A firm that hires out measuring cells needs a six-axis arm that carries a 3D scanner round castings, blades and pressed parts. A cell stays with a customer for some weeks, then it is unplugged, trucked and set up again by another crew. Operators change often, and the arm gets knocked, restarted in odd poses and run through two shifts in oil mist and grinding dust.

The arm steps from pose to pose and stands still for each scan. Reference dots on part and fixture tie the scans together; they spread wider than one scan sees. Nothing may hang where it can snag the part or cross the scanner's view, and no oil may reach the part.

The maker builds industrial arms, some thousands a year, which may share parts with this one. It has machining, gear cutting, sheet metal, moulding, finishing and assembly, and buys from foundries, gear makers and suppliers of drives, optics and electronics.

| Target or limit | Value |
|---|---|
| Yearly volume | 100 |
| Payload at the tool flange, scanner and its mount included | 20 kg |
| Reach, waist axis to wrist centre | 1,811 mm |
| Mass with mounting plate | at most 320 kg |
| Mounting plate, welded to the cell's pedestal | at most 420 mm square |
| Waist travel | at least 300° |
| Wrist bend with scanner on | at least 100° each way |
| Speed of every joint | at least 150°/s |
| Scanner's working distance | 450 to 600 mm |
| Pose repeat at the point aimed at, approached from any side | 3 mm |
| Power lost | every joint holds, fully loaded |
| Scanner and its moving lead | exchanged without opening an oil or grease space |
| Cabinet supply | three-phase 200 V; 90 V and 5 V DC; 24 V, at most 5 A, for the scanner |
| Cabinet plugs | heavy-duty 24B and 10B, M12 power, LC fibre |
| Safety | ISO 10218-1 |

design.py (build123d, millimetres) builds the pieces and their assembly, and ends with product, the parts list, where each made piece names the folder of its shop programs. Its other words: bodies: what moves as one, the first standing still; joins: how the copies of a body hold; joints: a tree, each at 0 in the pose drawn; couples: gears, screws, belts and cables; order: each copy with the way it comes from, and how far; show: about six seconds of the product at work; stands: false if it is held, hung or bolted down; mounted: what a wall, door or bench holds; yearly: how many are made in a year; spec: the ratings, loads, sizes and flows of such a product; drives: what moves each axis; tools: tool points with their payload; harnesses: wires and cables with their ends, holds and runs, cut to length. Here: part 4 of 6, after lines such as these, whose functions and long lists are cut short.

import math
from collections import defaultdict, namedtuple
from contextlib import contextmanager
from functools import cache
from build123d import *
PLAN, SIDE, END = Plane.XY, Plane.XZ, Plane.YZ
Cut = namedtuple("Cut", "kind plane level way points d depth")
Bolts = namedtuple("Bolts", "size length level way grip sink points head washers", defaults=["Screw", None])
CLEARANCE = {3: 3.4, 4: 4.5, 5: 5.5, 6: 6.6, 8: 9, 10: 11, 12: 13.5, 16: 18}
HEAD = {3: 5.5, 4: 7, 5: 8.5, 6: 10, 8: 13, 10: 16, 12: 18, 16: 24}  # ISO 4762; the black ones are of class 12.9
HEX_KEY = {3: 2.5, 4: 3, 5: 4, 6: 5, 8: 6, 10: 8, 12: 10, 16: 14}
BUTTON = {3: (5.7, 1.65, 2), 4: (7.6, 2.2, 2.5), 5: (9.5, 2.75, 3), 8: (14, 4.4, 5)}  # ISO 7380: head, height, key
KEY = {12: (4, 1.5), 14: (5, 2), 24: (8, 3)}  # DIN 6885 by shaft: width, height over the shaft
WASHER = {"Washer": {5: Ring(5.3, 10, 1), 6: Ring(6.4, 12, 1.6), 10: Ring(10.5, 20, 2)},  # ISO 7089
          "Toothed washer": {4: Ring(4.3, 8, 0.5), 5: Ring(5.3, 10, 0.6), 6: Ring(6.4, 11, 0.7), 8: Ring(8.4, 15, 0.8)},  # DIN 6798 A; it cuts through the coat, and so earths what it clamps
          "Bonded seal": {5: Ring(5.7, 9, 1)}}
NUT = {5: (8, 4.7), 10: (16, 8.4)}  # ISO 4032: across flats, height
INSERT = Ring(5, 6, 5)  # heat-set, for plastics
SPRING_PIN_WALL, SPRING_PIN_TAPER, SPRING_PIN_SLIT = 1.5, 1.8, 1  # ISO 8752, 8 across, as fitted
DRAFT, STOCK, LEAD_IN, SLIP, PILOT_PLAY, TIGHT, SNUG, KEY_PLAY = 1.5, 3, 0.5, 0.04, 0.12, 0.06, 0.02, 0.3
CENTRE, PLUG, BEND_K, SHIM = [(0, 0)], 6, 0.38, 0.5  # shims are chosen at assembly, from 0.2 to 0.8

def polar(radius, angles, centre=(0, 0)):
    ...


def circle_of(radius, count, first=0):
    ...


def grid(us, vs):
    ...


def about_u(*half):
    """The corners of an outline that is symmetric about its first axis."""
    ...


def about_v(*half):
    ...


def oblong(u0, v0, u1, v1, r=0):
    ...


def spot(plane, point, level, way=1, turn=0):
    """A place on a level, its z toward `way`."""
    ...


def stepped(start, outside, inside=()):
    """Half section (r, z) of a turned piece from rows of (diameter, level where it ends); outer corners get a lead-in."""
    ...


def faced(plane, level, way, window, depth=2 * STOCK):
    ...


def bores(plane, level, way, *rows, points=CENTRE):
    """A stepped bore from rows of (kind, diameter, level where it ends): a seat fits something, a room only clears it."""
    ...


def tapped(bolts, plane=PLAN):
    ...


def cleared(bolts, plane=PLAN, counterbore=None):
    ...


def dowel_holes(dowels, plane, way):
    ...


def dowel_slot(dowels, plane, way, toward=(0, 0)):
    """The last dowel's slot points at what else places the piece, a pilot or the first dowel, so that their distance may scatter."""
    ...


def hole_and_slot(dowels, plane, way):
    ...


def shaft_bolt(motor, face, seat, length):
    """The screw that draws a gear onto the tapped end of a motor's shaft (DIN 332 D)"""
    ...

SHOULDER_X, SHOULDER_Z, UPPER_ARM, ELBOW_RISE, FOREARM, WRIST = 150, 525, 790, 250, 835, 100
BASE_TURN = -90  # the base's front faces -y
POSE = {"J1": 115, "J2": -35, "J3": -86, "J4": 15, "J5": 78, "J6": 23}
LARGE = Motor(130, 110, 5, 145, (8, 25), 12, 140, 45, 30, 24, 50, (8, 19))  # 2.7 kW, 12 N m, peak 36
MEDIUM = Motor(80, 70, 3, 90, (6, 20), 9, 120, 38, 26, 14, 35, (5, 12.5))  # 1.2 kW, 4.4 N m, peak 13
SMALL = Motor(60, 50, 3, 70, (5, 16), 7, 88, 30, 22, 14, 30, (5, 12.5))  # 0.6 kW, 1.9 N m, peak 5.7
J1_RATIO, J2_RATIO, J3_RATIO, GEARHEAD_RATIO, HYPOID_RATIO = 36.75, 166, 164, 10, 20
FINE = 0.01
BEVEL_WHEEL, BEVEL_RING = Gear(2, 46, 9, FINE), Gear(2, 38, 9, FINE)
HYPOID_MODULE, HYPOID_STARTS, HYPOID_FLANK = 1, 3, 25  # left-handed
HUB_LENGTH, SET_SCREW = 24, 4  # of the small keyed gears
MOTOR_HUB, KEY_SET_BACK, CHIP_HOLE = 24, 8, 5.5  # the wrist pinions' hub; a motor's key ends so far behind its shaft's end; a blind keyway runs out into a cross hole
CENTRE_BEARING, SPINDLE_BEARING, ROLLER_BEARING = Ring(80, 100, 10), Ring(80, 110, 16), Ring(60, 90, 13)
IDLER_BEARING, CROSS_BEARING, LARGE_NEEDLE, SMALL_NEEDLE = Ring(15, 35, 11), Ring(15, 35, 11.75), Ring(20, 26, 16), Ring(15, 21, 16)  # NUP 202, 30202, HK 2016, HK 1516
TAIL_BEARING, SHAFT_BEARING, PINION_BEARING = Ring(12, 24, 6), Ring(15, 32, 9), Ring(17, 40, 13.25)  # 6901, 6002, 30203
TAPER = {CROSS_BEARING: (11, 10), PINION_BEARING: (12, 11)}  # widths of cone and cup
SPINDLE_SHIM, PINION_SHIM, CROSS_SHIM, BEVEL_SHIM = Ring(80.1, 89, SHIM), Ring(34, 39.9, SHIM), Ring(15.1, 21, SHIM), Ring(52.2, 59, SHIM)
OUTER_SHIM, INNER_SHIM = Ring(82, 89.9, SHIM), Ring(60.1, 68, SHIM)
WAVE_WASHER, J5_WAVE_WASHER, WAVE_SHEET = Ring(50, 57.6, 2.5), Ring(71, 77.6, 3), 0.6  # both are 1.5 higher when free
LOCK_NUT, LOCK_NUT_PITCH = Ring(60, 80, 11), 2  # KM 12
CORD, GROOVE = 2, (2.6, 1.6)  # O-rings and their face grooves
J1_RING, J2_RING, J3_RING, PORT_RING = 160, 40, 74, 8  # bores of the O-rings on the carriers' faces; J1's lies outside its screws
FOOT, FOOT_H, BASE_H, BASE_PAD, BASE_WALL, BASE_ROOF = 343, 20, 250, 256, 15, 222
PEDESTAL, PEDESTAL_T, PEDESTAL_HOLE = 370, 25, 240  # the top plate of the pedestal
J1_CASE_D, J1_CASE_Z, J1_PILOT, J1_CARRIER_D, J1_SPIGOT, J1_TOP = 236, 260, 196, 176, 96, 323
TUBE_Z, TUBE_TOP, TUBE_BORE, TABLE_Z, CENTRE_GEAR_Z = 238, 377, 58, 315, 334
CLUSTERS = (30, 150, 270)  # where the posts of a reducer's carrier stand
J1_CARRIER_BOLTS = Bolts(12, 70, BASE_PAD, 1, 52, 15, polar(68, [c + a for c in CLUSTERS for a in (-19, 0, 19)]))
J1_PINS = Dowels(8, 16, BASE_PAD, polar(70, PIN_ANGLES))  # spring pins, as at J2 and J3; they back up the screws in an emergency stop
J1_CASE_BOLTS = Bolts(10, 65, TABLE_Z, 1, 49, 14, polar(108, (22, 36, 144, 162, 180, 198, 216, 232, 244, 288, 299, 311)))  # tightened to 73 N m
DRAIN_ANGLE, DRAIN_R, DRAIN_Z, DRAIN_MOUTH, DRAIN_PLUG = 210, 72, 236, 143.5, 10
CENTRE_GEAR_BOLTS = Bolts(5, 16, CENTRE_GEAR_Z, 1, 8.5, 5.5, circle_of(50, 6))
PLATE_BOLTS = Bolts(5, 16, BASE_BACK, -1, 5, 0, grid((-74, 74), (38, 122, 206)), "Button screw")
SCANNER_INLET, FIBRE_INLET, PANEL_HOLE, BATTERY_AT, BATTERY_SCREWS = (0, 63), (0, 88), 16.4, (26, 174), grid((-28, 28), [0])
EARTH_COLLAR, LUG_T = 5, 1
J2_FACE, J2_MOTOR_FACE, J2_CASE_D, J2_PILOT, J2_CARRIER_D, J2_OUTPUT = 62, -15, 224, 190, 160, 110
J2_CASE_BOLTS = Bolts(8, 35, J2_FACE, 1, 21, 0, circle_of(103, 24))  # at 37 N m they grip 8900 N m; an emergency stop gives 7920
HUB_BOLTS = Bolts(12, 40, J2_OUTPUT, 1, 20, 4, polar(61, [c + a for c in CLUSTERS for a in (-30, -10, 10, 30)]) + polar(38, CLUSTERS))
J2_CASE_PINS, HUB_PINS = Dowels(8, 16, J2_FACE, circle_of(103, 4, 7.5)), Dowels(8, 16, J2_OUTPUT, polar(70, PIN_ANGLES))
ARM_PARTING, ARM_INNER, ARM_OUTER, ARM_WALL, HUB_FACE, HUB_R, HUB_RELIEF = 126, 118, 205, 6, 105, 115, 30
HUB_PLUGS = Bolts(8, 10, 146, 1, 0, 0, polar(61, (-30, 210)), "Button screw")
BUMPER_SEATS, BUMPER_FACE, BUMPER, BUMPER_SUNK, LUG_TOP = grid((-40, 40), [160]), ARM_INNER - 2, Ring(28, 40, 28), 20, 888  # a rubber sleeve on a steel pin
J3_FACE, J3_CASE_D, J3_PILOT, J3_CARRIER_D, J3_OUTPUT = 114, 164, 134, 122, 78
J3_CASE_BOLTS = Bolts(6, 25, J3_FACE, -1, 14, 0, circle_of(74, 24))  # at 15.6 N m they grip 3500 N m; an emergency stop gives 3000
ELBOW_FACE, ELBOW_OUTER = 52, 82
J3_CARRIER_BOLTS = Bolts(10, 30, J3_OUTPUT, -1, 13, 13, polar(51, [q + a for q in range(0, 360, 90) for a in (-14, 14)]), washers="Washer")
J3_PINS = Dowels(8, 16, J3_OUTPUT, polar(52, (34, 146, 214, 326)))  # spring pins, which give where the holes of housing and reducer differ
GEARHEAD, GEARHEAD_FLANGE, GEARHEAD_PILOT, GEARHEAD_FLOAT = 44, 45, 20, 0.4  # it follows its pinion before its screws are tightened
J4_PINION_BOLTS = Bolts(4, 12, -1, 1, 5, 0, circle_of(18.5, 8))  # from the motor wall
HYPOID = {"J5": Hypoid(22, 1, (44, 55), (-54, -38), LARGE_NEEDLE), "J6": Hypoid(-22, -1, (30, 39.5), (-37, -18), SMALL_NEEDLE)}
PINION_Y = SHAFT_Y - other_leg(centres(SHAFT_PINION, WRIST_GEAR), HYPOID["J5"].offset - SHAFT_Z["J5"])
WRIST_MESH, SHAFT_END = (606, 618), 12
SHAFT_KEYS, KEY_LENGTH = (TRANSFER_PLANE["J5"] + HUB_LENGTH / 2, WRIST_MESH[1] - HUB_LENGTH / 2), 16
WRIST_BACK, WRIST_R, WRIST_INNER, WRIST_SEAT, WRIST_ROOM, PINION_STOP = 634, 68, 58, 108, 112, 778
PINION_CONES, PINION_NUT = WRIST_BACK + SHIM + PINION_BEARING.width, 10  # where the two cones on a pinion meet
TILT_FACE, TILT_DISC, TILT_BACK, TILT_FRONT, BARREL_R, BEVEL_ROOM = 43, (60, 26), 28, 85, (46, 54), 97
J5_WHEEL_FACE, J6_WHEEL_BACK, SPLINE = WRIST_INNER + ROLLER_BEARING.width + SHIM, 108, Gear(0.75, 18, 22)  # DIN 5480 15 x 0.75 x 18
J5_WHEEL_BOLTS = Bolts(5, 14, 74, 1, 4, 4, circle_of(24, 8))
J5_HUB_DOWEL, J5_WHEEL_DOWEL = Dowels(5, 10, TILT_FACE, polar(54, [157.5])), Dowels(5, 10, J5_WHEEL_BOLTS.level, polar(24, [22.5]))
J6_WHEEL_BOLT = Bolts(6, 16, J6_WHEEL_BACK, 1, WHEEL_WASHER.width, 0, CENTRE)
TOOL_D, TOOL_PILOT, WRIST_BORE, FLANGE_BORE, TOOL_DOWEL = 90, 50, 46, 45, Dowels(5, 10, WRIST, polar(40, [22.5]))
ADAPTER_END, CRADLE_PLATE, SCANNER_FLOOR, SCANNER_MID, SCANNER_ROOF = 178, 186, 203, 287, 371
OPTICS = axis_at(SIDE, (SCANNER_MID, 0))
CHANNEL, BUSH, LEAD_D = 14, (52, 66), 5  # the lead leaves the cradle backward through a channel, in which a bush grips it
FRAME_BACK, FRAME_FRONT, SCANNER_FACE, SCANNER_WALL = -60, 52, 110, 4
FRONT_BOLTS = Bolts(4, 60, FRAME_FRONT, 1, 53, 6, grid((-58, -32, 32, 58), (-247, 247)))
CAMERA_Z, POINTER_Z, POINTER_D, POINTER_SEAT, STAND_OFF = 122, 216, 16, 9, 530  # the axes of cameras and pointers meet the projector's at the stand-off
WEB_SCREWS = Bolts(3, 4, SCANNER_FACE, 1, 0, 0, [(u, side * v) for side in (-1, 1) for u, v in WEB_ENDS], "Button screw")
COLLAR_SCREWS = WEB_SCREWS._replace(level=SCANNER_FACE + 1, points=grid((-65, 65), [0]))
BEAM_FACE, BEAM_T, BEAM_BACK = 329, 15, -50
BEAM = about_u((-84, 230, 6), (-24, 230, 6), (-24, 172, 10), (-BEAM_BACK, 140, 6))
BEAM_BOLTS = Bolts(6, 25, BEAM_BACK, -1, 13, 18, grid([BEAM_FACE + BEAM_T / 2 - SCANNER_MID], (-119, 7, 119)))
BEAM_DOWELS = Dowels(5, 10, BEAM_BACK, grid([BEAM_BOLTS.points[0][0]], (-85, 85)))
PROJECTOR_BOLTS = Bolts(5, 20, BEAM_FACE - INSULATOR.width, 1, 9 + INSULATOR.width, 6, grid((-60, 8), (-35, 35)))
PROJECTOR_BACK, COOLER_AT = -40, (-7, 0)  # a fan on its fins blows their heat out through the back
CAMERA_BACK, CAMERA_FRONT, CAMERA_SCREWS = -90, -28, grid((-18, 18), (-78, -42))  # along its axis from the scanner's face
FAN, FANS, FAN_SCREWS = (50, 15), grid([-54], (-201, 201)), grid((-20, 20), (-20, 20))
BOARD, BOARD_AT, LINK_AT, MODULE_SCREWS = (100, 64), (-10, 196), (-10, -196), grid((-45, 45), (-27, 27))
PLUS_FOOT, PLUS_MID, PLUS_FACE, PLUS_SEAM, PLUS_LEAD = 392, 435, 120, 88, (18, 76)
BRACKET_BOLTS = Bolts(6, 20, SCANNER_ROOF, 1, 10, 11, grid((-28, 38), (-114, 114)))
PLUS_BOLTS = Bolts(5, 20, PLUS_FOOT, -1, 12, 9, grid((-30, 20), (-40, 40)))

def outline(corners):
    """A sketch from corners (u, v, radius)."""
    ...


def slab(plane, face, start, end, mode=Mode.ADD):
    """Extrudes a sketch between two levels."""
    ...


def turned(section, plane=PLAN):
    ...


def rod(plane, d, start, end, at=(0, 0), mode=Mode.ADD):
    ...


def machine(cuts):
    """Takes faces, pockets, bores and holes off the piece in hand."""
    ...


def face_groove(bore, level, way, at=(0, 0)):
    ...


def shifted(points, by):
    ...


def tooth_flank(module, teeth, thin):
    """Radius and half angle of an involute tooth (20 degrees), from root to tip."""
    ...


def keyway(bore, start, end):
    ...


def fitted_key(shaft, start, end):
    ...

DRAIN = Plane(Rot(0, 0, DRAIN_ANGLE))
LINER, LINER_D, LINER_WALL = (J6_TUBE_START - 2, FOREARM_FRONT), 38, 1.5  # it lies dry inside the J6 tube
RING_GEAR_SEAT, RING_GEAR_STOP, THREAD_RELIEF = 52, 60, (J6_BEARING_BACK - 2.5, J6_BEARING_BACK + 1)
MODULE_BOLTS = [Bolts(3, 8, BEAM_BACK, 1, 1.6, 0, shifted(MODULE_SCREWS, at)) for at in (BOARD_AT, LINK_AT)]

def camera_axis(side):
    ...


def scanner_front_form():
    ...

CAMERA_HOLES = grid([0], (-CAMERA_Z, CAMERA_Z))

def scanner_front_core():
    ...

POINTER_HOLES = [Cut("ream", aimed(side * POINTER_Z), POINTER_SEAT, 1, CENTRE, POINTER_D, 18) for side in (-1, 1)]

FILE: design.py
SCANNER_FRONT_CUTS = [
    faced(OPTICS, FRAME_FRONT, -1, (-90, -265, 90, 265), 3), *cleared(FRONT_BOLTS, OPTICS),
    *bores(OPTICS, SCANNER_FACE + 26, 1, ("room", 88, SCANNER_FACE - 5)), *bores(OPTICS, SCANNER_FACE + 23, 1, ("room", 68, SCANNER_FACE - 5), points=CAMERA_HOLES),
    *tapped(WEB_SCREWS, OPTICS), *tapped(COLLAR_SCREWS, OPTICS)]


def make_scanner_front():
    with BuildPart() as front:
        add(scanner_front_form())
        add(scanner_front_core(), mode=Mode.SUBTRACT)
        machine(SCANNER_FRONT_CUTS + POINTER_HOLES)
    return front.part


CAMERA_BOLTS = Bolts(4, 16, BEAM_FACE, 1, 9, 6, [tuple(camera_axis(side).from_local_coords((0, v, w)))[1:] for side in (-1, 1) for v, w in CAMERA_SCREWS])
FAN_BOLTS = Bolts(4, 25, BEAM_FACE, -1, FAN[1], 0, [p for at in FANS for p in shifted(FAN_SCREWS[::3], at)])
COOLER_BOLTS = FAN_BOLTS._replace(level=PROJECTOR_BACK, points=shifted(FAN_SCREWS[::3], COOLER_AT))
OPTICAL_BEAM_CUTS = [*cleared(PROJECTOR_BOLTS, END), *cleared(CAMERA_BOLTS, END), *tapped(FAN_BOLTS, END), *tapped(BEAM_BOLTS, OPTICS),
                     *hole_and_slot(BEAM_DOWELS, OPTICS, -1), Cut("pocket", END, BEAM_FACE + BEAM_T, 1, oblong(-50, -58, -2, 58, 11), 0, 10),
                     *bores(END, BEAM_FACE + BEAM_T, 1, ("room", 46, BEAM_FACE - 1), points=FANS), *bores(END, BEAM_FACE + BEAM_T, 1, ("room", 24, BEAM_FACE - 1), points=[PLUS_LEAD])]


def make_optical_beam():
    with BuildPart() as beam:
        slab(END, outline(BEAM), BEAM_FACE, BEAM_FACE + BEAM_T)
        machine(OPTICAL_BEAM_CUTS)
    return beam.part


CAMERA_BRACKET = oblong(-42, -125, 50, 125, 10)
CAMERA_BRACKET_CUTS = [*cleared(BRACKET_BOLTS, END), *cleared(PLUS_BOLTS, END), *bores(END, PLUS_FOOT, 1, ("room", 24, SCANNER_ROOF - 1), points=[PLUS_LEAD]),
                       *[Cut("pocket", END, SCANNER_ROOF, -1, oblong(-36, z0, 44, z1, 11), 0, 16) for z0, z1 in ((-104, -50), (-30, 30), (50, 104))]]


def make_camera_bracket():
    with BuildPart() as bracket:
        slab(END, outline(CAMERA_BRACKET), SCANNER_ROOF, PLUS_FOOT)
        machine(CAMERA_BRACKET_CUTS)
    return bracket.part


CAMERA_LENS_D, PROJECTOR_LENS_D = 58, 84
CAMERA_HOOD = [(CAMERA_LENS_D / 2 + SLIP, 20), (38, 20), (38, 46), (43.5, 58), (43.5, 87), (43, 88), (40, 88), (40, 66), (CAMERA_LENS_D / 2 + SLIP, 60)]

PROJECTOR_HOOD = [(PROJECTOR_LENS_D / 2 + SLIP, 8), (49, 8), (49, 36), (59.5, 54), (59.5, 84), (59, 85), (56, 85), (56, 60), (PROJECTOR_LENS_D / 2 + SLIP, 54)]


def make_camera_hood():
    return turned(CAMERA_HOOD)


def make_projector_hood():
    return turned(PROJECTOR_HOOD)


# ================================================================ bought units
def motor_barrel(motor):
    half, corner = motor.flange / 2, (motor.circle - HEAD[motor.screw[0]] - 3) / math.sqrt(2)
    return outline(about_u(*about_v((half, corner - half), (corner - half, half))))


def motor_flange(motor, start, end):
    """A square flange with its pilot, O-ring groove and four holes."""
    slab(PLAN, outline(oblong(-motor.flange / 2, -motor.flange / 2, motor.flange / 2, motor.flange / 2, motor.screw[0])), start, end)
    rod(PLAN, motor.pilot + 2 * GROOVE[0], end - GROOVE[1], end, mode=Mode.SUBTRACT)
    rod(PLAN, motor.pilot - SLIP, end - GROOVE[1], end + motor.pilot_h)
    machine([Cut("drill", PLAN, end, 1, circle_of(motor.circle / 2, 4, 45), CLEARANCE[motor.screw[0]], end - start)])


def motor_sockets(motor):
    """The mouths of the power and the encoder socket."""
    tail = -motor.stator - motor.brake - motor.encoder
    if motor is SMALL:
        return [spot(PLAN, (0, v), tail - 4, -1) for v in (-11, 11)]
    return [spot(END, p, motor.flange / 2 + 8) for p in ((motor.flange // 7, 18 - motor.stator - motor.brake), (-motor.flange // 7, tail + motor.encoder / 2))]


def make_motor_stator(motor):
    with BuildPart() as stator:
        motor_flange(motor, -motor.plate, 0)
        slab(PLAN, motor_barrel(motor), -motor.stator, -motor.plate)
        rod(PLAN, motor.flange / 2 + 1, 15 - motor.stator, -20, mode=Mode.SUBTRACT)
        rod(PLAN, motor.shaft + SLIP, -motor.stator, motor.pilot_h, mode=Mode.SUBTRACT)
    return stator.part


def shaft_tap(motor):
    return Cut("tap", PLAN, motor.shaft_l, 1, CENTRE, *motor.shaft_tap)


def make_motor_rotor(motor):
    with BuildPart() as rotor:
        add(turned(stepped(-motor.stator - motor.brake - 8, [(motor.shaft, 15.1 - motor.stator), (motor.flange / 2, -20.1), (motor.shaft, motor.shaft_l)])))
        fitted_key(motor.shaft, motor.pilot_h + 3, motor.shaft_l - KEY_SET_BACK)
        machine([shaft_tap(motor)])
    return rotor.part


def make_motor_brake(motor):
    with BuildPart() as brake:
        slab(PLAN, motor_barrel(motor), -motor.stator - motor.brake, -motor.stator)
        rod(PLAN, motor.shaft + 1, -motor.stator - motor.brake, -motor.stator, mode=Mode.SUBTRACT)
        if motor is not SMALL:
            rod(Plane(motor_sockets(motor)[0]), 23, -12, 0)
    return brake.part


def make_motor_encoder(motor):
    front = -motor.stator - motor.brake
    with BuildPart() as encoder:
        rod(PLAN, min(motor.flange - 6, 86), front - motor.encoder, front)
        fillet(encoder.faces().sort_by(Axis.Z)[0].edges(), 4)
        rod(PLAN, motor.shaft + 1, front - 9, front, mode=Mode.SUBTRACT)
        if motor is SMALL:
            for mouth in motor_sockets(motor):
                slab(Plane(mouth), outline(oblong(-9, -7, 9, 7)), -5, 0)
        else:
            rod(Plane(motor_sockets(motor)[1]), 15, -motor.flange / 3, 0)
    return encoder.part


def make_gearhead_case():
    with BuildPart() as case:
        motor_flange(SMALL, -GEARHEAD, 0)
        machine(bores(PLAN, -GEARHEAD, -1, ("room", SMALL.pilot, 4 - GEARHEAD), ("room", 24 + SLIP, -13), ("room", 52, -5), ("room", GEARHEAD_FLANGE + SLIP, -2), ("room", GEARHEAD_FLANGE + 1, 4)))
    return case.part


def make_gearhead_input():
    with BuildPart() as sun:
        add(turned(stepped(8 - GEARHEAD, [(24, -14)], [(SMALL.shaft, -14)])))
        keyway(SMALL.shaft, -GEARHEAD, 0)
    return sun.part


def make_gearhead_output():
    with BuildPart() as output:
        add(turned(stepped(-13.8, [(18, -12.9), (51, -5.1), (GEARHEAD_FLANGE, J4_PINION_BOLTS.level)])))
        machine([*tapped(J4_PINION_BOLTS), Cut("seat", PLAN, J4_PINION_BOLTS.level, 1, CENTRE, GEARHEAD_PILOT, 4)])
    return output.part


# Inside a cycloidal reducer three cranks swing two discs between the carrier's plates; lobes, pins and teeth are left off
Cycloid = namedtuple("Cycloid", "d bore discs posts crank_r crank_d planets")  # discs and planets: levels from, to; posts: radii from, to
J1_CYCLOID = Cycloid(J1_CARRIER_D, 68, (274, 298), (54, 81), 61, 20, (309, 317))
J2_CYCLOID = Cycloid(J2_CARRIER_D, 27, (58, 82), (30, 68), 46, 22, (38, 46))
J3_CYCLOID = Cycloid(J3_CARRIER_D, 27, (100, 118), (26, 52), 36, 16, (127, 133))


def cycloid_post(cycloid, angle, room=0):
    inner, outer = cycloid.posts[0] - room, cycloid.posts[1] + room
    return outline(polar(inner, (angle + 24 + room, angle, angle - 24 - room)) + polar(outer, [angle + (31 + room) * k / 2 for k in range(-2, 3)]))


def cranks_of(cycloid):
    return polar(cycloid.crank_r, [c + 60 for c in CLUSTERS])


def planet_d(cycloid):
    return 2 * cycloid.crank_r - cycloid.bore - (12 if cycloid is J1_CYCLOID else 0)


def carrier(cycloid, section, cuts, *grooves):
    with BuildPart() as part:
        add(turned(section))
        rod(PLAN, cycloid.d + 2, *cycloid.discs, mode=Mode.SUBTRACT)
        for angle, crank in zip(CLUSTERS, cranks_of(cycloid)):
            slab(PLAN, cycloid_post(cycloid, angle), *cycloid.discs)
            rod(PLAN, cycloid.crank_d, min(cycloid.discs[0] - 6, *cycloid.planets), max(cycloid.discs[1] + 6, *cycloid.planets), crank, Mode.SUBTRACT)
            rod(PLAN, planet_d(cycloid) + 2, *cycloid.planets, crank, Mode.SUBTRACT)
        for groove in grooves:
            face_groove(*groove)
        machine(cuts)
    return part.part


def make_cycloid_disc(cycloid):
    with BuildPart() as part:
        with BuildSketch():
            Circle(cycloid.d / 2 - 1.5)
            Circle(cycloid.bore / 2 + 2, mode=Mode.SUBTRACT)
            add([cycloid_post(cycloid, angle, 2) for angle in CLUSTERS], mode=Mode.SUBTRACT)
            with Locations(*cranks_of(cycloid)):
                Circle(cycloid.crank_d / 2 + 4, mode=Mode.SUBTRACT)
        extrude(amount=(cycloid.discs[1] - cycloid.discs[0]) / 2 - 1)
    return part.part


def make_crank(cycloid):
    with BuildPart() as crank:
        rod(PLAN, cycloid.crank_d, min(cycloid.discs[0] - 6, *cycloid.planets), max(cycloid.discs[1] + 6, *cycloid.planets))
        rod(PLAN, planet_d(cycloid), *cycloid.planets)
        for throw, level in zip((1, -1), cycloid.discs):
            rod(PLAN, cycloid.crank_d + 8, level, sum(cycloid.discs) / 2, (throw, 0))
    return crank.part


def reducer_case(section, pilot, face, way, cuts):
    with BuildPart() as case:
        add(turned(section))
        face_groove(pilot, face, way)
        machine(cuts)
    return case.part


def make_j1_reducer_case():
    return reducer_case(stepped(J1_CASE_Z, [(J1_CASE_D, TABLE_Z), (J1_PILOT - PILOT_PLAY, J1_TOP)], [(J1_CARRIER_D + SLIP, J1_TOP)]), J1_PILOT, TABLE_Z, 1, tapped(J1_CASE_BOLTS))


def make_j1_reducer_carrier():
    outlet = Cut("drill", DRAIN, BASE_PAD, -1, [(DRAIN_R, 0)], 10, J1_CYCLOID.discs[0] - BASE_PAD)
    return carrier(J1_CYCLOID, stepped(BASE_PAD - 5, [(J1_SPIGOT - SLIP, BASE_PAD), (J1_CARRIER_D, J1_TOP)], [(J1_CYCLOID.bore, 302), (79 + SLIP, J1_TOP)]), [*cleared(J1_CARRIER_BOLTS), outlet, dowel_holes(J1_PINS, PLAN, -1)],
                   (J1_RING, BASE_PAD, -1))


def make_j1_reducer_input():
    with BuildPart() as sleeve:
        add(turned(stepped(302.1, [(79, J1_TOP + 0.5), (112, CENTRE_GEAR_Z), (76 - PILOT_PLAY, CENTRE_GEAR_Z + 4)], [(J1_CYCLOID.bore, CENTRE_GEAR_Z + 4)])))
        machine(tapped(CENTRE_GEAR_BOLTS))
    return sleeve.part


def make_j2_reducer_case():
    section = stepped(38, [(J2_PILOT - PILOT_PLAY, J2_FACE), (J2_CASE_D, J2_FACE + J2_CASE_BOLTS.grip), (186, HUB_FACE - 2)], [(J2_CARRIER_D, HUB_FACE - 2)])
    return reducer_case(section, J2_PILOT, J2_FACE, -1, [*cleared(J2_CASE_BOLTS), dowel_holes(J2_CASE_PINS, PLAN, -1)])


def make_j2_reducer_carrier():
    outlets = Cut("drill", PLAN, J2_OUTPUT, 1, HUB_PLUGS.points, 5, J2_OUTPUT - J2_CYCLOID.discs[1])
    return carrier(J2_CYCLOID, stepped(J2_CYCLOID.planets[0], [(J2_CARRIER_D - SLIP, J2_OUTPUT)], [(J2_CYCLOID.bore, J2_OUTPUT)]), [*tapped(HUB_BOLTS), outlets, dowel_holes(HUB_PINS, PLAN, 1)],
                   (J2_RING, J2_OUTPUT, 1), *[(PORT_RING, J2_OUTPUT, 1, p) for p in HUB_PLUGS.points])


J2_INPUT_BOLT, J3_INPUT_BOLT = shaft_bolt(LARGE, J2_MOTOR_FACE, J2_CYCLOID.discs[0], 40), shaft_bolt(MEDIUM, ELBOW_FACE, J3_CYCLOID.planets[1], 55)


def input_gear(motor, bolt, hub, cycloid):
    face, tip = bolt.level - motor.shaft_l, bolt.level
    with BuildPart() as gear:
        add(turned(stepped(face + 8, [(hub, tip + 1.5), (cycloid.bore - SLIP, tip + bolt.grip)])))
        rod(PLAN, motor.shaft, face, tip, mode=Mode.SUBTRACT)
        keyway(motor.shaft, face, tip - KEY_SET_BACK + 2)
        machine(cleared(bolt))
    return gear.part


def make_j2_reducer_input():
    return input_gear(LARGE, J2_INPUT_BOLT, 42, J2_CYCLOID)


def make_j3_reducer_case():
    section = stepped(ELBOW_OUTER + 2, [(132, J3_FACE - J3_CASE_BOLTS.grip), (J3_CASE_D, J3_FACE), (J3_PILOT - SLIP, 133)], [(J3_CARRIER_D, 133)])
    return reducer_case(section, J3_PILOT, J3_FACE, 1, cleared(J3_CASE_BOLTS))


def make_j3_reducer_carrier():
    return carrier(J3_CYCLOID, stepped(J3_OUTPUT, [(J3_CARRIER_D - SLIP, J3_CYCLOID.planets[1])], [(J3_CYCLOID.bore, J3_CYCLOID.planets[1])]), [*tapped(J3_CARRIER_BOLTS), dowel_holes(J3_PINS, PLAN, -1)],
                   (J3_RING, J3_OUTPUT, -1))


def make_j3_reducer_input():
    return input_gear(MEDIUM, J3_INPUT_BOLT, 25, J3_CYCLOID)


HYPOID_TEETH, HYPOID_LEAD, HYPOID_DEPTH = HYPOID_RATIO * HYPOID_STARTS, math.pi * HYPOID_MODULE * HYPOID_STARTS, 2.25 * HYPOID_MODULE


def pinion_tip(pair):
    """The radius of a pinion's head, which passes its needle bearing."""
    return pair.needle.bore / 2 - 0.1


def half_thread(pair, r):
    """Half the thickness of a pinion's tooth along its axis."""
    return math.pi * HYPOID_MODULE / 4 - (r - pinion_tip(pair) + HYPOID_MODULE) * math.tan(math.radians(HYPOID_FLANK))


def wheel_root(pair):
    return -PINION_Y - pair.way * (pinion_tip(pair) + HYPOID_MODULE / 4)


def hypoid_gap(pair, radius, level):
    """The two angles between which the pinion's tooth sweeps a circle on its wheel as they roll."""
    roll, rise, sides = math.copysign(HYPOID_TEETH * HYPOID_MODULE / 2, pair.offset), level + PINION_Y, []
    for across in (n / 20 for n in range(-140, 141)):
        r, angle = math.hypot(across, rise), math.pi - math.asin((pair.offset + across) / radius)
        if r <= pinion_tip(pair) + HYPOID_MODULE / 2:
            middle = radius * math.cos(angle) + HYPOID_LEAD * math.atan2(rise, across) / math.tau + roll * angle
            sides += [math.degrees((middle + side * (half_thread(pair, r) + FINE)) / roll) for side in (-1, 1)]
    return min(sides), max(sides)


def hypoid_teeth(pair):
    (inner, outer), step, sections = pair.radii, 360 / HYPOID_TEETH, []
    for height in (-0.1, 1.1 * HYPOID_MODULE, HYPOID_DEPTH):
        level = wheel_root(pair) + pair.way * height
        gaps = {r: hypoid_gap(pair, r, level) for r in (inner + 0.1, (inner + outer) / 2, outer - 0.1)}
        leading, trailing = ([(*polar(r, [gap[side] + step * (1 - side)])[0], level) for r, gap in gaps.items()] for side in (0, 1))
        sections.append(Wire([Edge.make_three_point_arc(*leading), Edge.make_line(leading[2], trailing[2]), Edge.make_three_point_arc(*trailing[::-1]), Edge.make_line(trailing[0], leading[0])]))
    tooth = Solid.make_loft(sections)
    add([tooth.rotate(Axis.Z, step * i) for i in range(HYPOID_TEETH)])


def make_j5_hypoid_wheel():
    pair, seat, hub = HYPOID["J5"], J5_WHEEL_BOLTS.level, (ROLLER_BEARING.bore + SLIP) / 2
    back, rim = J5_WHEEL_FACE + 4, INNER_SHIM.outer / 2
    with BuildPart() as wheel:
        add(turned([(17, seat), (hub, seat), (hub, J5_WHEEL_FACE), (rim, J5_WHEEL_FACE), (rim, back), (pair.radii[1], back), (pair.radii[1], wheel_root(pair)), (17, wheel_root(pair))]))
        machine([*cleared(J5_WHEEL_BOLTS), dowel_slot(J5_WHEEL_DOWEL, PLAN, -1)])
        hypoid_teeth(pair)
    return wheel.part


def splines():
    """The flanks are drawn straight"""
    pitch, step = SPLINE.module * SPLINE.teeth / 2, 360 / SPLINE.teeth
    return outline([polar(pitch + rise * SPLINE.module, [step * (i + share)])[0] for i in range(SPLINE.teeth) for rise, share in ((-0.1, -0.36), (0.9, -0.17), (0.9, 0.17), (-0.1, 0.36))])


def make_j6_hypoid_wheel():
    pair, start, splined = HYPOID["J6"], J5_WHEEL_BOLTS.level + SHIM, J6_WHEEL_BACK - SPLINE.width + 1
    hub, bore = CROSS_SHIM.outer / 2 + 1, (CROSS_BEARING.bore + SNUG) / 2
    with BuildPart() as wheel:
        add(turned([(0, splined), (bore, splined), (bore, start + LEAD_IN), (bore + LEAD_IN, start), (hub, start), (hub, wheel_root(pair)), (pair.radii[1], wheel_root(pair)),
                    (pair.radii[1], J6_WHEEL_BACK), (0, J6_WHEEL_BACK)]))
        slab(PLAN, splines(), splined, J6_WHEEL_BACK, Mode.SUBTRACT)
        hypoid_teeth(pair)
    return wheel.part


PINION_THREAD = (WRIST_MESH[0] - 11, WRIST_MESH[0] + 1)


def make_hypoid_pinion(pair):
    (start, tip), cone = (FOREARM + x for x in pair.head), TAPER[PINION_BEARING][0]
    flank = [(r, 360 * half_thread(pair, r) / HYPOID_LEAD) for r in (pinion_tip(pair) - HYPOID_DEPTH * n / 4 for n in range(5))]
    (top, crest), (root, foot), step = flank[0], flank[-1], 360 / HYPOID_STARTS
    with BuildPart() as pinion:
        add(turned(stepped(PINION_THREAD[0], [(PINION_NUT, PINION_THREAD[1]), (SHAFT_END, PINION_CONES - cone + 1), (PINION_BEARING.bore, PINION_CONES + cone),
                                              (23, PINION_STOP - 34), (pair.needle.bore, start - 1), (2 * root - 0.2, start + 1)])))
        fitted_key(SHAFT_END, WRIST_MESH[0] + 6, WRIST_MESH[0] + 6 + KEY_LENGTH)
        with BuildSketch(mode=Mode.PRIVATE) as section:
            with BuildLine():
                for middle in (step * i for i in range(HYPOID_STARTS)):
                    ThreePointArc(*polar(top, (middle - crest, middle, middle + crest)))
                    ThreePointArc(*polar(root, (middle + foot, middle + step / 2, middle + step - foot)))
                    for side in (-1, 1):
                        Spline(*[polar(r, [middle + side * a])[0] for r, a in flank])
            make_face()
        twist = -360 / HYPOID_LEAD
        layer = Solid.extrude_linear_with_rotation(section.face(), (0, 0, 0), (0, 0, 1), twist)
        add([Pos(0, 0, z) * Rot(0, 0, twist * (z - FOREARM)) * layer for z in range(start, tip)])
    return pinion.part


def bevel_teeth(gear, mate, bore, back):
    """A bevel gear whose cone has its apex at the origin, from its teeth to the level of its back."""
    radius, height = gear.module * gear.teeth / 2, gear.module * mate.teeth / 2
    cone, distance = math.atan2(radius, height), math.hypot(radius, height)
    toe, virtual = 1 - gear.width / distance, radius / math.cos(cone)

    def on_back_cone(rise, across):
        return Vector(radius + rise * math.cos(cone), across, height - rise * math.sin(cone))

    flank = [(r - virtual, r * math.sin(math.radians(a))) for r, a in tooth_flank(gear.module, gear.teeth / math.cos(cone), gear.thin)]
    flank.insert(0, (flank[0][0] - 0.5, flank[0][1]))
    heel = [on_back_cone(*p) for p in about_u(*flank)]
    tooth = Solid.make_loft([Wire.make_polygon([p * k for p in heel]) for k in (0.999, toe + 0.001)], ruled=True)
    root, rim = on_back_cone(-1.25 * gear.module, 0), on_back_cone(-1.6 * gear.module, 0)
    add(turned([(bore / 2, rim.Z * toe), (rim.X * toe, rim.Z * toe), (root.X * toe, root.Z * toe), (root.X, root.Z), (rim.X, rim.Z), (rim.X - 2, back), (bore / 2, back)]))
    add([tooth.rotate(Axis.Z, 360 * i / gear.teeth) for i in range(gear.teeth)])


def make_bevel_wheel():
    with BuildPart() as wheel:
        bevel_teeth(BEVEL_WHEEL, BEVEL_RING, 0, TILT_FACE - 2)
        add(turned(stepped(TILT_FACE - 3, [(CROSS_SHIM.outer + 1, TILT_FACE + 1 - SHIM), (CROSS_BEARING.bore, J6_WHEEL_BACK - SPLINE.width)])))
        slab(PLAN, splines(), J6_WHEEL_BACK - SPLINE.width - 1, J6_WHEEL_BACK - 0.5)
        machine(tapped(J6_WHEEL_BOLT))
    return wheel.part


def make_bevel_ring():
    with BuildPart() as ring:
        bevel_teeth(BEVEL_RING, BEVEL_WHEEL, RING_GEAR_SEAT, RING_GEAR_STOP - SHIM)
    return ring.part


def bearing_ring(size, outer):
    pitch, ball = (size.bore + size.outer) / 4, min((size.outer - size.bore) / 4, size.width * 0.6)
    lip, seat = (pitch + 0.3 * ball, size.outer / 2) if outer else (pitch - 0.3 * ball, size.bore / 2)
    with BuildPart() as ring:
        with BuildSketch(Plane.XZ) as section:
            add(outline(oblong(lip, 0, seat, size.width)))
            chamfer(section.vertices(), 0.3)
            with Locations((pitch, size.width / 2)):  # the raceway; on the inner ring, the rolling elements as one ring
                Circle(ball / 2 + 0.02 * outer, mode=Mode.SUBTRACT if outer else Mode.ADD)
        revolve(axis=Axis.Z)
    return ring.part


def make_outer_ring(size):
    return bearing_ring(size, True)


def make_inner_ring(size):
    return bearing_ring(size, False)


def raceway(size, z):
    """The radius of a taper bearing's cup, whose back lies at z = 0."""
    return size.outer / 2 - 4.2 + z * math.tan(math.radians(13))


def make_cup(size):
    width = TAPER[size][1]
    return turned([(raceway(size, 0), 0), (size.outer / 2, 0, 0.5), (size.outer / 2, width, 0.3), (raceway(size, width), width)])


def make_cone(size):
    """Its rollers are drawn as one ring"""
    front, bore, rib, ends = size.width - TAPER[size][0], size.bore / 2, size.bore / 2 + 3.5, (2, TAPER[size][1] - 1)
    return turned([(bore, front, 0.3), (rib, front), (rib, ends[0]), *[(raceway(size, z) - 0.02, z) for z in ends], (rib + 2, ends[1]), (rib + 2, size.width), (bore, size.width, 0.5)])


def make_needle_bearing(size):
    """Cup and needles as one ring"""
    return turned(stepped(0, [(size.outer, size.width)], [(size.bore + 1, 1.5), (size.bore + SLIP, size.width - 1.5), (size.bore + 1, size.width)]))


def make_wave_washer(size, waves):
    wave = (size.width - WAVE_SHEET) / 2
    rims = [Edge.make_spline([(*polar(d / 2, [a])[0], wave + wave * math.cos(math.radians(waves * a))) for a in range(0, 360, 30 // waves)], periodic=True) for d in size[:2]]
    with BuildPart() as washer:
        extrude(Face.make_surface_from_curves(*rims), WAVE_SHEET, dir=(0, 0, 1))
    return washer.part


def make_lock_nut():
    with BuildPart() as nut:
        add(turned(stepped(0, [(LOCK_NUT.outer, LOCK_NUT.width - 2), (70, LOCK_NUT.width)], [(LOCK_NUT.bore, LOCK_NUT.width)])))
        with PolarLocations(LOCK_NUT.outer / 2, 4):
            Box(6, 7, 2 * LOCK_NUT.width, mode=Mode.SUBTRACT)
    return nut.part


def make_seal(size):
    r, h, w = size.bore / 2, (size.outer - size.bore) / 2, size.width
    section = [(0.93, 0), (1, 0.1), (1, 1), (0.74, 1), (0.74, 0.28), (0.36, 0.28), (0.36, 0.9), (0.2, 0.95), (0, 0.72), (0.18, 0.28), (0.2, 0)]
    return turned([(r + a * h, b * w) for a, b in section])


def make_o_ring(bore):
    with BuildPart() as ring:
        Torus((bore + CORD) / 2, CORD / 2)
    return ring.part


def hex_socket(key, top, depth):
    slab(PLAN, outline(circle_of(key / math.sqrt(3), 6)), top - depth, top, Mode.SUBTRACT)


def make_screw(size, length):
    with BuildPart() as screw:
        head, tip = HEAD[size] / 2, min(0.12 * size, 0.6)
        add(turned([(0, -length), (size / 2 - tip, -length), (size / 2, tip - length), (size / 2, 0), (head, 0), (head, 0.9 * size), (head - 0.09 * size, size), (0, size)]))
        hex_socket(HEX_KEY[size], size, 0.55 * size)
    return screw.part


def make_button_screw(size, length):
    (head, height, key), tip = BUTTON[size], min(0.12 * size, 0.6)
    with BuildPart() as screw:
        add(turned([(0, -length), (size / 2 - tip, -length), (size / 2, tip - length), (size / 2, 0), (head / 2, 0), (head / 2, 0.15 * height),
                    (0.45 * head, 0.42 * height), (0.35 * head, 0.76 * height), (0.22 * head, height), (0, height)]))
        hex_socket(key, height, 0.6 * height)
    return screw.part


def make_set_screw(size, length):
    with BuildPart() as screw:
        add(turned([(0, -length), (size / 2 - LEAD_IN, -length), (size / 2, LEAD_IN - length), (size / 2, 0), (0, 0)]))
        hex_socket(size / 2, 0, 2)
    return screw.part


def make_dowel(d, length):
    return turned(stepped(0, [(d, length)]))


def make_spring_pin(d, length):
    with BuildPart() as pin:
        Cylinder(d / 2, length)
        chamfer(pin.edges().filter_by(GeomType.CIRCLE), SPRING_PIN_TAPER, SPRING_PIN_WALL / 2)
        Hole(d / 2 - SPRING_PIN_WALL)
        with Locations((0, -d / 2)):
            Box(SPRING_PIN_SLIT, d, length, mode=Mode.SUBTRACT)
    return pin.part


def make_washer(bore, outer, thickness):
    return turned(oblong(bore / 2, 0, outer / 2, thickness))


def make_insert():
    return turned(oblong(INSERT.bore / 2, -INSERT.width, INSERT.outer / 2, 0))


def make_cable_bush():
    half, ends = (CHANNEL + TIGHT) / 2, [-y for y in BUSH]
    with BuildPart() as bush:
        slab(SIDE, outline(oblong(SCANNER_FLOOR - CHANNEL, -half, SCANNER_FLOOR, half)), *ends)
        rod(SIDE, LEAD_D, *ends, (SCANNER_FLOOR - CHANNEL / 2, 0), Mode.SUBTRACT)
    return bush.part


def make_key(shaft):
    with BuildPart() as key:
        with BuildSketch():
            SlotOverall(KEY_LENGTH - 0.1, KEY[shaft][0], rotation=90)
        extrude(amount=KEY[shaft][0])
    return key.part


def make_bumper():
    return turned([(BUMPER.bore / 2, 0), (BUMPER.outer / 2, 0), (BUMPER.outer / 2, BUMPER.width, 2), (BUMPER.bore / 2, BUMPER.width)])


def panel_bolts(points):
    return Bolts(4, 12, 0, -1, PLATE_BOLTS.grip, 0, points)


def make_inlet(size):
    half = size.cutout[1] / 2
    with BuildPart() as inlet:
        slab(PLAN, outline(oblong(-21.5, -half - 14, 21.5, half + 14, 4)), 0, 9)
        slab(PLAN, outline(oblong(-21.5, -half - 4, 21.5, half + 4, 4)), 9, 29)
        slab(PLAN, outline(oblong(-18, -half, 18, half, 2)), 14, 29, Mode.SUBTRACT)
        slab(PLAN, outline(oblong(-17, 0.5 - half, 17, half - 0.5, 2)), -12, 0)
        machine(tapped(panel_bolts(size.screws)))
    return inlet.part


def make_round_inlet():
    return turned(stepped(-14, [(16, 0), (21, 4), (12, 16)], [(4, 6), (9, 16)]))


def make_fibre_inlet():
    with BuildPart() as coupler:
        add(turned(stepped(-14, [(16, 0), (21, 4), (14, 16)], [(2, 16)])))
        for mouth, floor in ((-14, -4), (16, 6)):  # sockets for two LC plugs
            slab(PLAN, outline(oblong(-3.1, -4.6, 3.1, 4.6)), mouth, floor, Mode.SUBTRACT)
    return coupler.part


def make_panel_nut():
    with BuildPart() as nut:
        slab(PLAN, outline(circle_of(11, 6)), 0, 3)
        rod(PLAN, 16, 0, 3, mode=Mode.SUBTRACT)
    return nut.part


def make_earth_stud():
    with BuildPart() as stud:
        rod(PLAN, 5, -PLATE_BOLTS.grip, EARTH_COLLAR + 8)
        slab(PLAN, outline(circle_of(5.8, 6)), 0, EARTH_COLLAR)
    return stud.part


def make_nut(size):
    flats, height = NUT[size]
    with BuildPart() as nut:
        slab(PLAN, outline(circle_of(flats / math.sqrt(3), 6)), 0, height)
        rod(PLAN, size, 0, height, mode=Mode.SUBTRACT)
    return nut.part


def make_liner_bush():
    r = LINER_D / 2 - LINER_WALL
    return turned([(r - 1.2, -8, 0.5), (r + TIGHT / 2, -8), (r + TIGHT / 2, 0), (r + 3, 0), (r + 3, 3.5, 1), (r - 1.2, 3.5, 3)])


def make_trunk_bush():
    """A rounded mouth at each end of the way up through J1, in which the harness twists."""
    r = TUBE_BORE / 2
    return turned([(r - 2, -10, 1.4), (r + TIGHT, -10, 0.5), (r + TIGHT, 0), (r + 4, 0), (r + 4, 6, 0.5), (r - 2, 6, 5)])


def make_wrist_bush():
    """A trumpet over which the scanner's leads slide and turn when the wrist is bent."""
    r = WRIST_BORE / 2
    return turned([(r - 6, -5, 4), (r + TIGHT / 2, -5, 0.5), (r + TIGHT / 2, 0), (r + 1.5, 0), (r + 1.5, 6, 0.5), (r - 6, 6, 6.5)])


def make_battery_box():
    with BuildPart() as box:
        slab(PLAN, outline(oblong(-38, -29, 38, 29, 5)), 0, 10)
        slab(PLAN, outline(oblong(-33, -29, 33, 29, 8)), 10, 66)
        rod(PLAN, 15, -8, 0)
        machine(tapped(panel_bolts(BATTERY_SCREWS)))
    return box.part


CAMERA_TAPS = tapped(CAMERA_BOLTS._replace(level=BEAM_FACE - SCANNER_MID, points=CAMERA_SCREWS), END)
PROJECTOR_TAPS = tapped(PROJECTOR_BOLTS, END) + tapped(COOLER_BOLTS, OPTICS)
LENS_THREAD, PROJECTOR_FRONT, LENS_FRONT = 42, 76, {"Camera": 70, "Projector": 62}


SOCKET = {"USB-C": (9, 3.4, 7), "LC": (6.5, 7, 10), "JST VH 2": (8.5, 9, 8), "JST XH 2": (7.6, 6, 6), "JST PH 2": (6.2, 4.9, 5), "JST PH 6": (14.2, 4.9, 5)}  # width, height, depth
CAMERA_PORT, TRIGGER_PORT, PLUS_PORT = spot(PLAN, (-10, 0), CAMERA_BACK, -1), spot(PLAN, (18, 0), CAMERA_BACK, -1), spot(END, PLUS_LEAD, PLUS_FOOT, -1)
POINTER_PORT = spot(PLAN, (0, 0), -24, -1)
PROJECTOR_PORTS = {"JST VH 2": spot(PLAN, (275, 0), 46), "USB-C": spot(PLAN, (276, 8), -46, -1), "JST PH 6": spot(PLAN, (300, -8), 46)}
LINK_PORTS = [("JST XH 2", spot(PLAN, (-25, -10), 18)), ("LC", spot(SIDE, (-32, 10), -30, -1)), *(("USB-C", spot(SIDE, (u, 10), -30, -1)) for u in (-16, -1, 14, 29))]


def sockets(ports):
    for kind, mouth in ports:
        width, height, depth = SOCKET[kind]
        slab(Plane(mouth), outline(oblong(-width / 2, -height / 2, width / 2, height / 2, 1)), -depth, 0, Mode.SUBTRACT)


def make_camera():
    with BuildPart() as camera:
        slab(PLAN, outline(oblong(-28, -28, BEAM_FACE - SCANNER_MID, 28, 4)), CAMERA_BACK, CAMERA_FRONT)
        rod(PLAN, LENS_THREAD, CAMERA_FRONT - 8, CAMERA_FRONT, mode=Mode.SUBTRACT)
        machine(CAMERA_TAPS)
        sockets([("USB-C", CAMERA_PORT), ("JST PH 2", TRIGGER_PORT)])
    return camera.part


def make_lens_barrel(d, seat, ring, front):
    """ring: diameter and levels of its bright collar."""
    with BuildPart() as barrel:
        add(turned(stepped(seat - 6, [(LENS_THREAD, seat), (d, ring[1]), (ring[0], ring[2]), (d, front)], [(24, front - 16), (32, front - 8), (d - 16, front - 4), (d - 7, front)])))
    return barrel.part


def make_lens_glass():
    return turned([(0, 0), (16, 0), (16, 3), (8, 7, 20), (0, 7)])


def make_projector():
    half, seat = BEAM_FACE - SCANNER_MID, PROJECTOR_BOLTS.level - SCANNER_MID
    with BuildPart() as projector:
        slab(OPTICS, outline(oblong(-half + 8, -46, seat, 46, 4)), PROJECTOR_BACK, PROJECTOR_FRONT)
        rod(OPTICS, LENS_THREAD, PROJECTOR_FRONT - 8, PROJECTOR_FRONT, mode=Mode.SUBTRACT)
        machine([*PROJECTOR_TAPS, *[Cut("pocket", OPTICS, PROJECTOR_BACK, -1, oblong(-half, z - 1.2, half, z + 1.2), 0, 26) for z in range(-42, 43, 4) if abs(abs(z) - FAN_SCREWS[-1][1]) > 4]])
        sockets(PROJECTOR_PORTS.items())
    return projector.part


def make_pointer():
    r, tail = (POINTER_D - SLIP) / 2, POINTER_PORT.position.Z
    with BuildPart() as pointer:
        add(turned([(0, tail), (r, tail), (r, 0), (14, 0), (14, 5, 1), (9, 5), (7, 2), (0, 2)]))
        sockets([("JST PH 2", POINTER_PORT)])
    return pointer.part


def make_fan():
    with BuildPart() as fan:
        slab(PLAN, outline(oblong(-FAN[0] / 2, -FAN[0] / 2, FAN[0] / 2, FAN[0] / 2, 4)), 0, FAN_BOLTS.grip)
        rod(PLAN, 47, 0, FAN_BOLTS.grip, mode=Mode.SUBTRACT)
        rod(PLAN, 22, 0, FAN_BOLTS.grip - 1)
        with Locations((0, 0, FAN_BOLTS.grip / 2)), PolarLocations(16.8, 7):
            Box(14, 11, 1, rotation=(45, 0, 0))
        machine([Cut("drill", PLAN, 0, -1, FAN_SCREWS, CLEARANCE[FAN_BOLTS.size], FAN_BOLTS.grip)])
    return fan.part


def module_plate():
    slab(PLAN, outline(oblong(-BOARD[0] / 2, -BOARD[1] / 2, BOARD[0] / 2, BOARD[1] / 2)), 0, MODULE_BOLTS[0].grip)
    machine([Cut("drill", PLAN, 0, -1, MODULE_SCREWS, 3.2, MODULE_BOLTS[0].grip)])


def make_scanner_board():
    with BuildPart() as board:
        module_plate()
    return board.part

def make_image_link():
    with BuildPart() as link:
        module_plate()
        slab(PLAN, outline(oblong(-40, -30, 40, 30, 2)), 1, 18)
        sockets(LINK_PORTS)
    return link.part


PLUS_PROFILE = about_u((-PLUS_FACE, 42, 0), (12 - PLUS_FACE, 101, 3), (34, 113, 4))
PLUS_SLOPE = math.degrees(math.atan2(PLUS_PROFILE[1][0] - PLUS_PROFILE[0][0], PLUS_PROFILE[1][1] - PLUS_PROFILE[0][1]))


def make_plus_camera():
    with BuildPart() as camera:
        slab(SIDE, outline(shifted(about_u(*about_v((PLUS_MID - PLUS_FOOT, 88, 4), (31, 106, 2), (25, 114, 0))), (PLUS_MID, 0))), -40, PLUS_FACE)
        slab(END, outline(PLUS_PROFILE), PLUS_FOOT, 2 * PLUS_MID - PLUS_FOOT, Mode.INTERSECT)
        for side in (-1, 1):
            slab(SIDE, outline([(PLUS_MID + 44, side * 36), (PLUS_MID + 44, side * 115), (PLUS_MID + 25, side * 115)]), -40, PLUS_FACE, Mode.SUBTRACT)
        seam = section(camera.part, SIDE.offset(PLUS_SEAM), mode=Mode.PRIVATE).face()
        extrude(Face(seam.outer_wire().offset_2d(1), [seam.outer_wire().offset_2d(-0.6)]), 0.8, mode=Mode.SUBTRACT)
        machine([*tapped(PLUS_BOLTS, END), Cut("room", SIDE, PLUS_FACE, 1, [(PLUS_MID, 0)], 64, 14), Cut("seat", END, PLUS_FOOT, -1, grid([8 - PLUS_SEAM], (-60, 0, 60)), 4, 1)])
        sockets([("USB-C", PLUS_PORT)])
    return camera.part


def make_plus_lens():
    return turned(stepped(-14, [(64, 4)], [(32, -8), (46, -4), (59, 4)]))


def make_flash_panel(width, length):
    with BuildPart() as panel:
        slab(PLAN, outline(oblong(-width / 2, 0, width / 2, length, 1.5)), 0, 1)
    return panel.part


# ================================================================ where the links stand
LINK = {"base": Pos(0, 0, PEDESTAL_T) * Rot(0, 0, BASE_TURN)}
LINK["turret"] = LINK["base"] * Rot(0, 0, POSE["J1"])
LINK["upper arm"] = LINK["turret"] * Pos(SHOULDER_X, 0, SHOULDER_Z) * Rot(0, POSE["J2"], 0)
LINK["elbow"] = LINK["upper arm"] * Pos(0, 0, UPPER_ARM) * Rot(0, -POSE["J3"], 0)
LINK["forearm"] = LINK["elbow"] * Pos(0, 0, ELBOW_RISE) * Rot(POSE["J4"], 0, 0)
LINK["wrist"] = LINK["forearm"] * Pos(FOREARM, 0, 0) * Rot(0, -POSE["J5"], 0)
LINK["flange"] = LINK["wrist"] * Rot(POSE["J6"], 0, 0)

PLACES, BODIES, STANDARD = defaultdict(list), {link: [] for link in LINK}, {}
JOINS, JOINTS, COUPLES, STEPS = [], [], [], [[]]


def on(link, plane=PLAN, point=(0, 0)):
    """The frame of an axis that a link carries."""
    return LINK[link] * plane.location * Pos(*point)


def along(frame, level, way=1, turn=0):
    return frame * spot(PLAN, (0, 0), level, way, turn)


def point_of(frame, *point):
    return [round(v, 4) for v in (frame * Pos(*point or (0, 0, 0))).position]


def heading(frame, *way):
    return [round(v, 7) for v in ((frame * Pos(*way or (0, 0, 1))).position - frame.position).normalized()]


def copy(piece, body, place, **joins):
    """Places one more copy of a piece, with its joins (press="Base-1"), and gives its name."""
    PLACES[piece].append(place)
    name = f"{piece}-{len(PLACES[piece])}"
    BODIES.setdefault(body, []).append(name)
    JOINS.extend([name, other, how] for how, other in joins.items() if other)
    return name


def put(frame, travel, *names):
    """A step of assembly: the copies come along the frame's z from `travel` away, or by a list of moves, told from their place outward."""
    if isinstance(travel, list):
        way = {"path": [[v * math.hypot(*move) for v in heading(frame, *move)] for move in travel]}
    else:
        way = {"from": heading(frame, 0, 0, travel), "travel": abs(travel)}
    STEPS[-1].append({"put": list(names), **(way if STEPS[-1] else {})})
    return names[0]


def fit(piece, body, place, travel=30, **joins):
    return put(place, travel, copy(piece, body, place, **joins))


@contextmanager
def bench(name, frame, travel):
    """What is fitted within is built aside, and then goes in as one."""
    STEPS.append([])
    yield
    steps = STEPS.pop()
    STEPS[-1].append({"group": name, "steps": steps})
    put(frame, travel, "@" + name)


def screw_in(bolts, body, frame, finish="blackened steel"):
    size = f"M{bolts.size}x{bolts.length}"
    STANDARD[f"{bolts.head} {size}"] = {"bought": f"ISO4762 {size}{' 12.9' * (finish == 'blackened steel')}" if bolts.head == "Screw" else f"ISO7380 {size}", "finish": finish}
    seats = [frame * spot(PLAN, p, bolts.level + bolts.way * bolts.grip, bolts.way) for p in bolts.points]
    travel = bolts.way * (bolts.length + bolts.sink + 2)
    if bolts.washers:
        seats = fit_washers(bolts.size, body, seats, abs(travel), bolts.washers)
    put(frame, travel, *[copy(f"{bolts.head} {size}", body, seat) for seat in seats])


def fit_washers(size, body, seats, travel, kind="Washer"):
    name, ring = f"{kind} M{size}", WASHER[kind][size]
    sizes = f"M{size}, {ring.bore} x {ring.outer} x {ring.width}"
    STANDARD[name] = {"Washer": {"bought": f"ISO7089 M{size}", "finish": "blackened steel"},
                      "Toothed washer": {"bought": f"serrated lock washer DIN 6798 A for {sizes}", "material": "steel", "finish": "blackened steel"},
                      "Bonded seal": {"bought": f"bonded seal {sizes}, nitrile", "material": "steel", "finish": "zinc steel"}}[kind]
    put(seats[0], travel, *[copy(name, body, seat) for seat in seats])
    return [along(seat, ring.width) for seat in seats]


def ring_grams(size, share):
    return round(share * 0.0062 * (size.outer ** 2 - size.bore ** 2) * size.width)


def fit_bearing(name, kind, size, place, travel, outer, inner, housed="glue"):
    """outer, inner: the body and the copy that hold that ring. An outer ring lies in an H7 seat with removable retaining compound, unless it is pressed."""
    # Journals are drawn at the ring's size, without the hundredth that the bearing maker's fit adds
    names = []
    for ring, join, (body, seat) in (("outer", housed, outer), ("inner", "press", inner)):
        STANDARD[f"{name} {ring} ring"] = {"bought": f"{kind} bearing {size.bore} x {size.outer} x {size.width}", "material": "bearing steel", "finish": "ground steel", "grams": ring_grams(size, 0.38)}
        names.append(copy(f"{name} {ring} ring", body, place, **{join: seat}))
    put(place, travel, *names)


def fit_needles(size, body, place, travel, seat):
    name = f"HK{size.bore}{size.width}"
    STANDARD[f"Needle bearing {name}"] = {"bought": f"drawn cup needle bearing {name}, {size.bore} x {size.outer} x {size.width}", "material": "bearing steel", "finish": "steel", "grams": ring_grams(size, 0.7)}
    fit(f"Needle bearing {name}", body, place, travel, press=seat)


def fit_seal(name, size, body, place, travel, seat):
    STANDARD[name] = {"bought": f"rotary shaft seal {size.bore} x {size.outer} x {size.width}, type A, nbr", "material": "rubber", "finish": "black rubber", "grams": ring_grams(size, 0.27)}
    fit(name, body, place, travel, press=seat)


def fit_o_ring(bore, body, face):
    """It lies in the groove under a face."""
    STANDARD[f"O-ring {bore}"] = {"bought": f"ORING {bore}x{CORD}", "material": "rubber NBR", "finish": "black rubber"}
    fit(f"O-ring {bore}", body, along(face, -GROOVE[1] / 2), 60)


def fit_dowels(dowels, body, frame, way, seat):
    size = f"{dowels.d}x{dowels.length}"
    STANDARD[f"Dowel {size}"] = {"bought": f"ISO2338 {size}"}
    put(frame, way * 20, *[copy(f"Dowel {size}", body, frame * Pos(*p, dowels.level - dowels.length / 2), press=seat) for p in dowels.points])


def fit_spring_pins(dowels, body, frame, way, seat):
    """Their slits lie in the line of the load."""
    pins = [spot(PLAN, (u, v), dowels.level, 1, math.degrees(math.atan2(v, u))) for u, v in dowels.points]
    put(frame, way * 20, *[copy("Spring pin 8x16", body, frame * pin, press=seat) for pin in pins])


def fit_inserts(bolts, body, frame, seat):
    put(frame, bolts.way * 12, *[copy("Insert", body, frame * spot(PLAN, p, bolts.level, bolts.way), press=seat) for p in bolts.points])


def fit_shim(name, size, body, place, travel):
    STANDARD[name] = {"bought": f"ground shim ring {size.bore} x {size.outer} x {size.width}", "material": "steel", "finish": "steel"}
    fit(name, body, place, travel)


def plug(ports, link):
    for cut in ports[::2]:
        for point in cut.points:
            fit(f"Set screw M{cut.d}x{cut.d}", link, on(link) * spot(cut.plane, point, cut.level - cut.way, cut.way), 10)


def fit_earth(cut, body, frame):
    place = frame * spot(cut.plane, cut.points[0], cut.level, cut.way)
    fit("Earth stud", body, place)
    fit("Earth nut", body, along(place, EARTH_COLLAR + LUG_T))


def fit_socket(piece, body, place):
    fit(piece, body, along(place, 0, -1))
    fit("Panel nut", body, along(place, PLATE_BOLTS.grip))


def fit_keyed(piece, wheel, body, place, travel):
    name = fit(piece, body, place, travel)
    fit_set_screw(wheel, body, place)
    return name


def fit_set_screw(wheel, body, place):
    level, hub = wheel.set_screw
    size = f"M{SET_SCREW}x{(hub - wheel.bore) // 2}"
    STANDARD[f"Set screw {size}"] = {"bought": f"ISO4026 {size}", "finish": "blackened steel"}
    fit(f"Set screw {size}", body, place * spot(SIDE, (0, level), hub / 2), 10)


def fit_motor(size, motor, joint, body, face, turn=0):
    put(face, -60, *[copy(f"{size} motor {part}", body, face) for part in ("stator", "brake", "encoder")], copy(f"{size} motor rotor", f"{joint} rotor", face * Rot(0, 0, turn)))
    spins(f"{joint} rotor", body, face)
    fit_o_ring(motor.pilot, body, face)


def fit_reducer(joint, cycloid, case_body, case_frame, carrier_body, frame, *more):
    put(frame, 80, copy(f"{joint} reducer case", case_body, case_frame), copy(f"{joint} reducer carrier", carrier_body, frame), *more,
        *[copy(f"{joint} reducer crank", carrier_body, frame * Pos(*p)) for p in cranks_of(cycloid)],
        *[copy(f"{joint} reducer disc", carrier_body, frame * Pos(throw, 0, level)) for throw, level in ((1, cycloid.discs[0]), (-1, sum(cycloid.discs) / 2))])


def spins(body, carrier_body, frame):
    JOINTS.append({"name": body, "type": "hinge", "on": carrier_body, "moves": body, "at": point_of(frame), "axis": heading(frame)})


def geared(follower, drive, ratio, *between, **words):
    COUPLES.append({"follows": follower, "drive": drive, "ratio": ratio, "between": list(between), **words})


def meshing(gear, at, mate, mate_at, mate_turn, near=0):
    """The turn, nearest to `near`, at which a gear's teeth stand in the gaps of its mate."""
    line, step = math.degrees(math.atan2(at[1] - mate_at[1], at[0] - mate_at[0])), 360 / gear.teeth
    turn = line + 180 + step / 2 + (line - mate_turn) * mate.teeth / gear.teeth
    return turn + step * round((near - turn) / step)
